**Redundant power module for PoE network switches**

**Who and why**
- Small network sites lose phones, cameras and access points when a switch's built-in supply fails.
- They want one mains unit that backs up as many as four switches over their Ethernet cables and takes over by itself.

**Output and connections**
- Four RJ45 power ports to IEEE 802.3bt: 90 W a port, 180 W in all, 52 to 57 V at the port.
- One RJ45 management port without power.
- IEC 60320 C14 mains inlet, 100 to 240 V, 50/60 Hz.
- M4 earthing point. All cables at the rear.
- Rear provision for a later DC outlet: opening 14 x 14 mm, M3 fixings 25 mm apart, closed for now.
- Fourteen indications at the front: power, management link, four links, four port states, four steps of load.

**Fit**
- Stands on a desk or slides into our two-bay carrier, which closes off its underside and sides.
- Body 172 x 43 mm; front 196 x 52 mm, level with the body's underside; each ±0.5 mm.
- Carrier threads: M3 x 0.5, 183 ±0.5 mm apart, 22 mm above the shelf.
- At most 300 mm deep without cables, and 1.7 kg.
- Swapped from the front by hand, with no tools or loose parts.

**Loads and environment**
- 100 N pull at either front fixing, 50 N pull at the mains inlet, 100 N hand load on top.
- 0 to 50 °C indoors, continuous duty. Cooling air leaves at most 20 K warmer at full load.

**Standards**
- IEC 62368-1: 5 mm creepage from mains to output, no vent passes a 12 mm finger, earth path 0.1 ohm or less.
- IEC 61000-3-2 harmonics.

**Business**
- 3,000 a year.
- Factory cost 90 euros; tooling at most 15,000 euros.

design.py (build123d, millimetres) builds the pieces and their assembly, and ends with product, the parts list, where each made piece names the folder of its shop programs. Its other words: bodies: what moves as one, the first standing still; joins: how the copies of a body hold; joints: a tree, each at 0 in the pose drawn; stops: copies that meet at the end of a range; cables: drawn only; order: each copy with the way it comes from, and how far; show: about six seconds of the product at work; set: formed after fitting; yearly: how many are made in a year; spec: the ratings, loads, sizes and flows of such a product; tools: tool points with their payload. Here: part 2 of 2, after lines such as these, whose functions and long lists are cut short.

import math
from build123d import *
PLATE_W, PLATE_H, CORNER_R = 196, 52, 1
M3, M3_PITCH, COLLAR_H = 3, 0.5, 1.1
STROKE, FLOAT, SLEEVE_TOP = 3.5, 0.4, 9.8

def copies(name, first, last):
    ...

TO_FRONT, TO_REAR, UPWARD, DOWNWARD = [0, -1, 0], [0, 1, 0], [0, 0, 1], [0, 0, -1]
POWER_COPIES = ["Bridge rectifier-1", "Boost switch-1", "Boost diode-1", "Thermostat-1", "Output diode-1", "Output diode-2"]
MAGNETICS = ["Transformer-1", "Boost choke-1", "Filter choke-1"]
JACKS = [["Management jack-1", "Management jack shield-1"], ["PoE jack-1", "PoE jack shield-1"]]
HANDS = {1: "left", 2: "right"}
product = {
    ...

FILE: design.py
    "order": [
        {"put": ["Chassis-1"]},
        {"put": copies("Standoff", 1, 7) + copies("Short standoff", 1, 4) + ["Earth stud-1"], "from": DOWNWARD, "travel": 12},
        {"put": copies("Standoff", 8, 9), "from": TO_FRONT, "travel": 10},
        {"put": ["Clinch nut-1"], "from": TO_FRONT, "travel": 10},
        {"put": copies("Ferrule", 1, 2) + copies("Thumbscrew", 1, 2), "from": TO_FRONT, "travel": 10},
        {"put": ["Overlay-1"], "from": TO_FRONT, "travel": 18},
        {"put": ["Blanking plate-1", "Earthing blade-1"], "from": TO_REAR, "travel": 10},
        {"put": copies("Case screw", 7, 8) + ["Earthing screw-1"], "from": TO_REAR, "travel": 12},
        *[{"put": [copy], "from": UPWARD, "travel": 45} for copy in ("Toothed washer-1", "Earth lug-1", "Earth nut-1")],
        {"put": ["Light pipes-1"], "path": [[0, 10, 0], [0, 0, 45]]},
        {"put": ["Indicator board-1"], "path": [[0, 10, 0], [-6, 0, 0], [0, 0, 50]]},
        {"put": copies("Board screw", 12, 13), "from": TO_REAR, "travel": 10},
        {"put": ["Fan frame-1", "Fan rotor-1", "Fan leads-1"], "path": [[0, 6, 0], [0, 0, 55]]},
        {"put": copies("Fan screw", 1, 2), "from": TO_FRONT, "travel": 12},
        {"group": "control", "steps": [
            {"put": ["Control board-1"]},
            *[{"put": part, "from": UPWARD, "travel": 35} for part in (["Ethernet chip-1"], *JACKS, ["Chip sink-1"], copies("Push pin", 1, 2))]]},
        {"put": ["@control"], "path": [[0, -3, 0], [0, 0, 3], [0, -4, 0], [0, 0, 45]]},
        {"put": copies("Board screw", 8, 11), "from": UPWARD, "travel": 45},
        {"put": ["Inlet-1", "Inlet pins-1"], "from": TO_REAR, "travel": 28},
        {"put": copies("Cable clip", 1, 2), "path": [[-12, 0, 0], [0, 0, 35]]},
        {"put": ["Insulator-1"], "from": UPWARD, "travel": 55},
        {"group": "hot side", "steps": [
            {"put": ["Heat sink-1"]}, {"put": POWER_COPIES[:4], "from": [1, 0, 0], "travel": 10},
            {"put": copies("Sink screw", 5, 8), "from": [1, 0, 0], "travel": 12}]},
        {"group": "cold side", "steps": [
            {"put": ["Output sink-1"]}, {"put": POWER_COPIES[4:], "from": [-1, 0, 0], "travel": 10},
            {"put": copies("Sink screw", 9, 10), "from": [-1, 0, 0], "travel": 12}]},
        {"group": "converter", "steps": [
            {"put": ["Converter board-1"]}, {"put": MAGNETICS, "from": UPWARD, "travel": 15},
            *[{"put": [side], "from": UPWARD, "travel": 15} for side in ("@hot side", "@cold side")],
            {"put": copies("Sink screw", 1, 4), "from": DOWNWARD, "travel": 12}]},
        {"put": ["@converter"], "from": UPWARD, "travel": 55},
        {"put": copies("Board screw", 1, 7), "from": UPWARD, "travel": 45},
        {"put": ["Cover-1"], "from": UPWARD, "travel": 25},
        {"put": copies("Case screw", 1, 4), "from": UPWARD, "travel": 10},
        {"put": copies("Case screw", 5, 6), "from": TO_FRONT, "travel": 10},
    ],
    "show": [
        {"move": {f"{hand}.{way}": to for hand in HANDS.values() for way, to in (("slide", STROKE), ("turn", 360 * STROKE / M3_PITCH))}, "seconds": 2},
        {"light": True, "seconds": 1},
        {"move": {"fan": 2160}, "seconds": 3, "steady": True},
    ],
    "spec": {
        "size": [PLATE_W, 264.5, PLATE_H], "grams": 1510, "volts": 230, "watts": 204,  # it takes 100 to 240 V
        "mates": [["Inlet-1", "C14"], ["PoE jack-1", "RJ45 jack"], ["Management jack-1", "RJ45 jack"], ["Fan frame-1", "fan 40"]],
        "swap": {"pull": TO_FRONT, "grip": "Thumbscrew-1", "release": "left", "tools": False, "undo": copies("Thumbscrew", 1, 2)},  # it takes both screws to release it
        "air": {"in": TO_FRONT, "watts": 24, "rise": 15},
        "loads": [{"on": "Thumbscrew-1", "newtons": 100, "way": TO_FRONT}, {"on": "Inlet-1", "newtons": 50, "way": TO_REAR},
                  {"on": "Cover-1", "newtons": 100, "way": DOWNWARD}],
    },
}
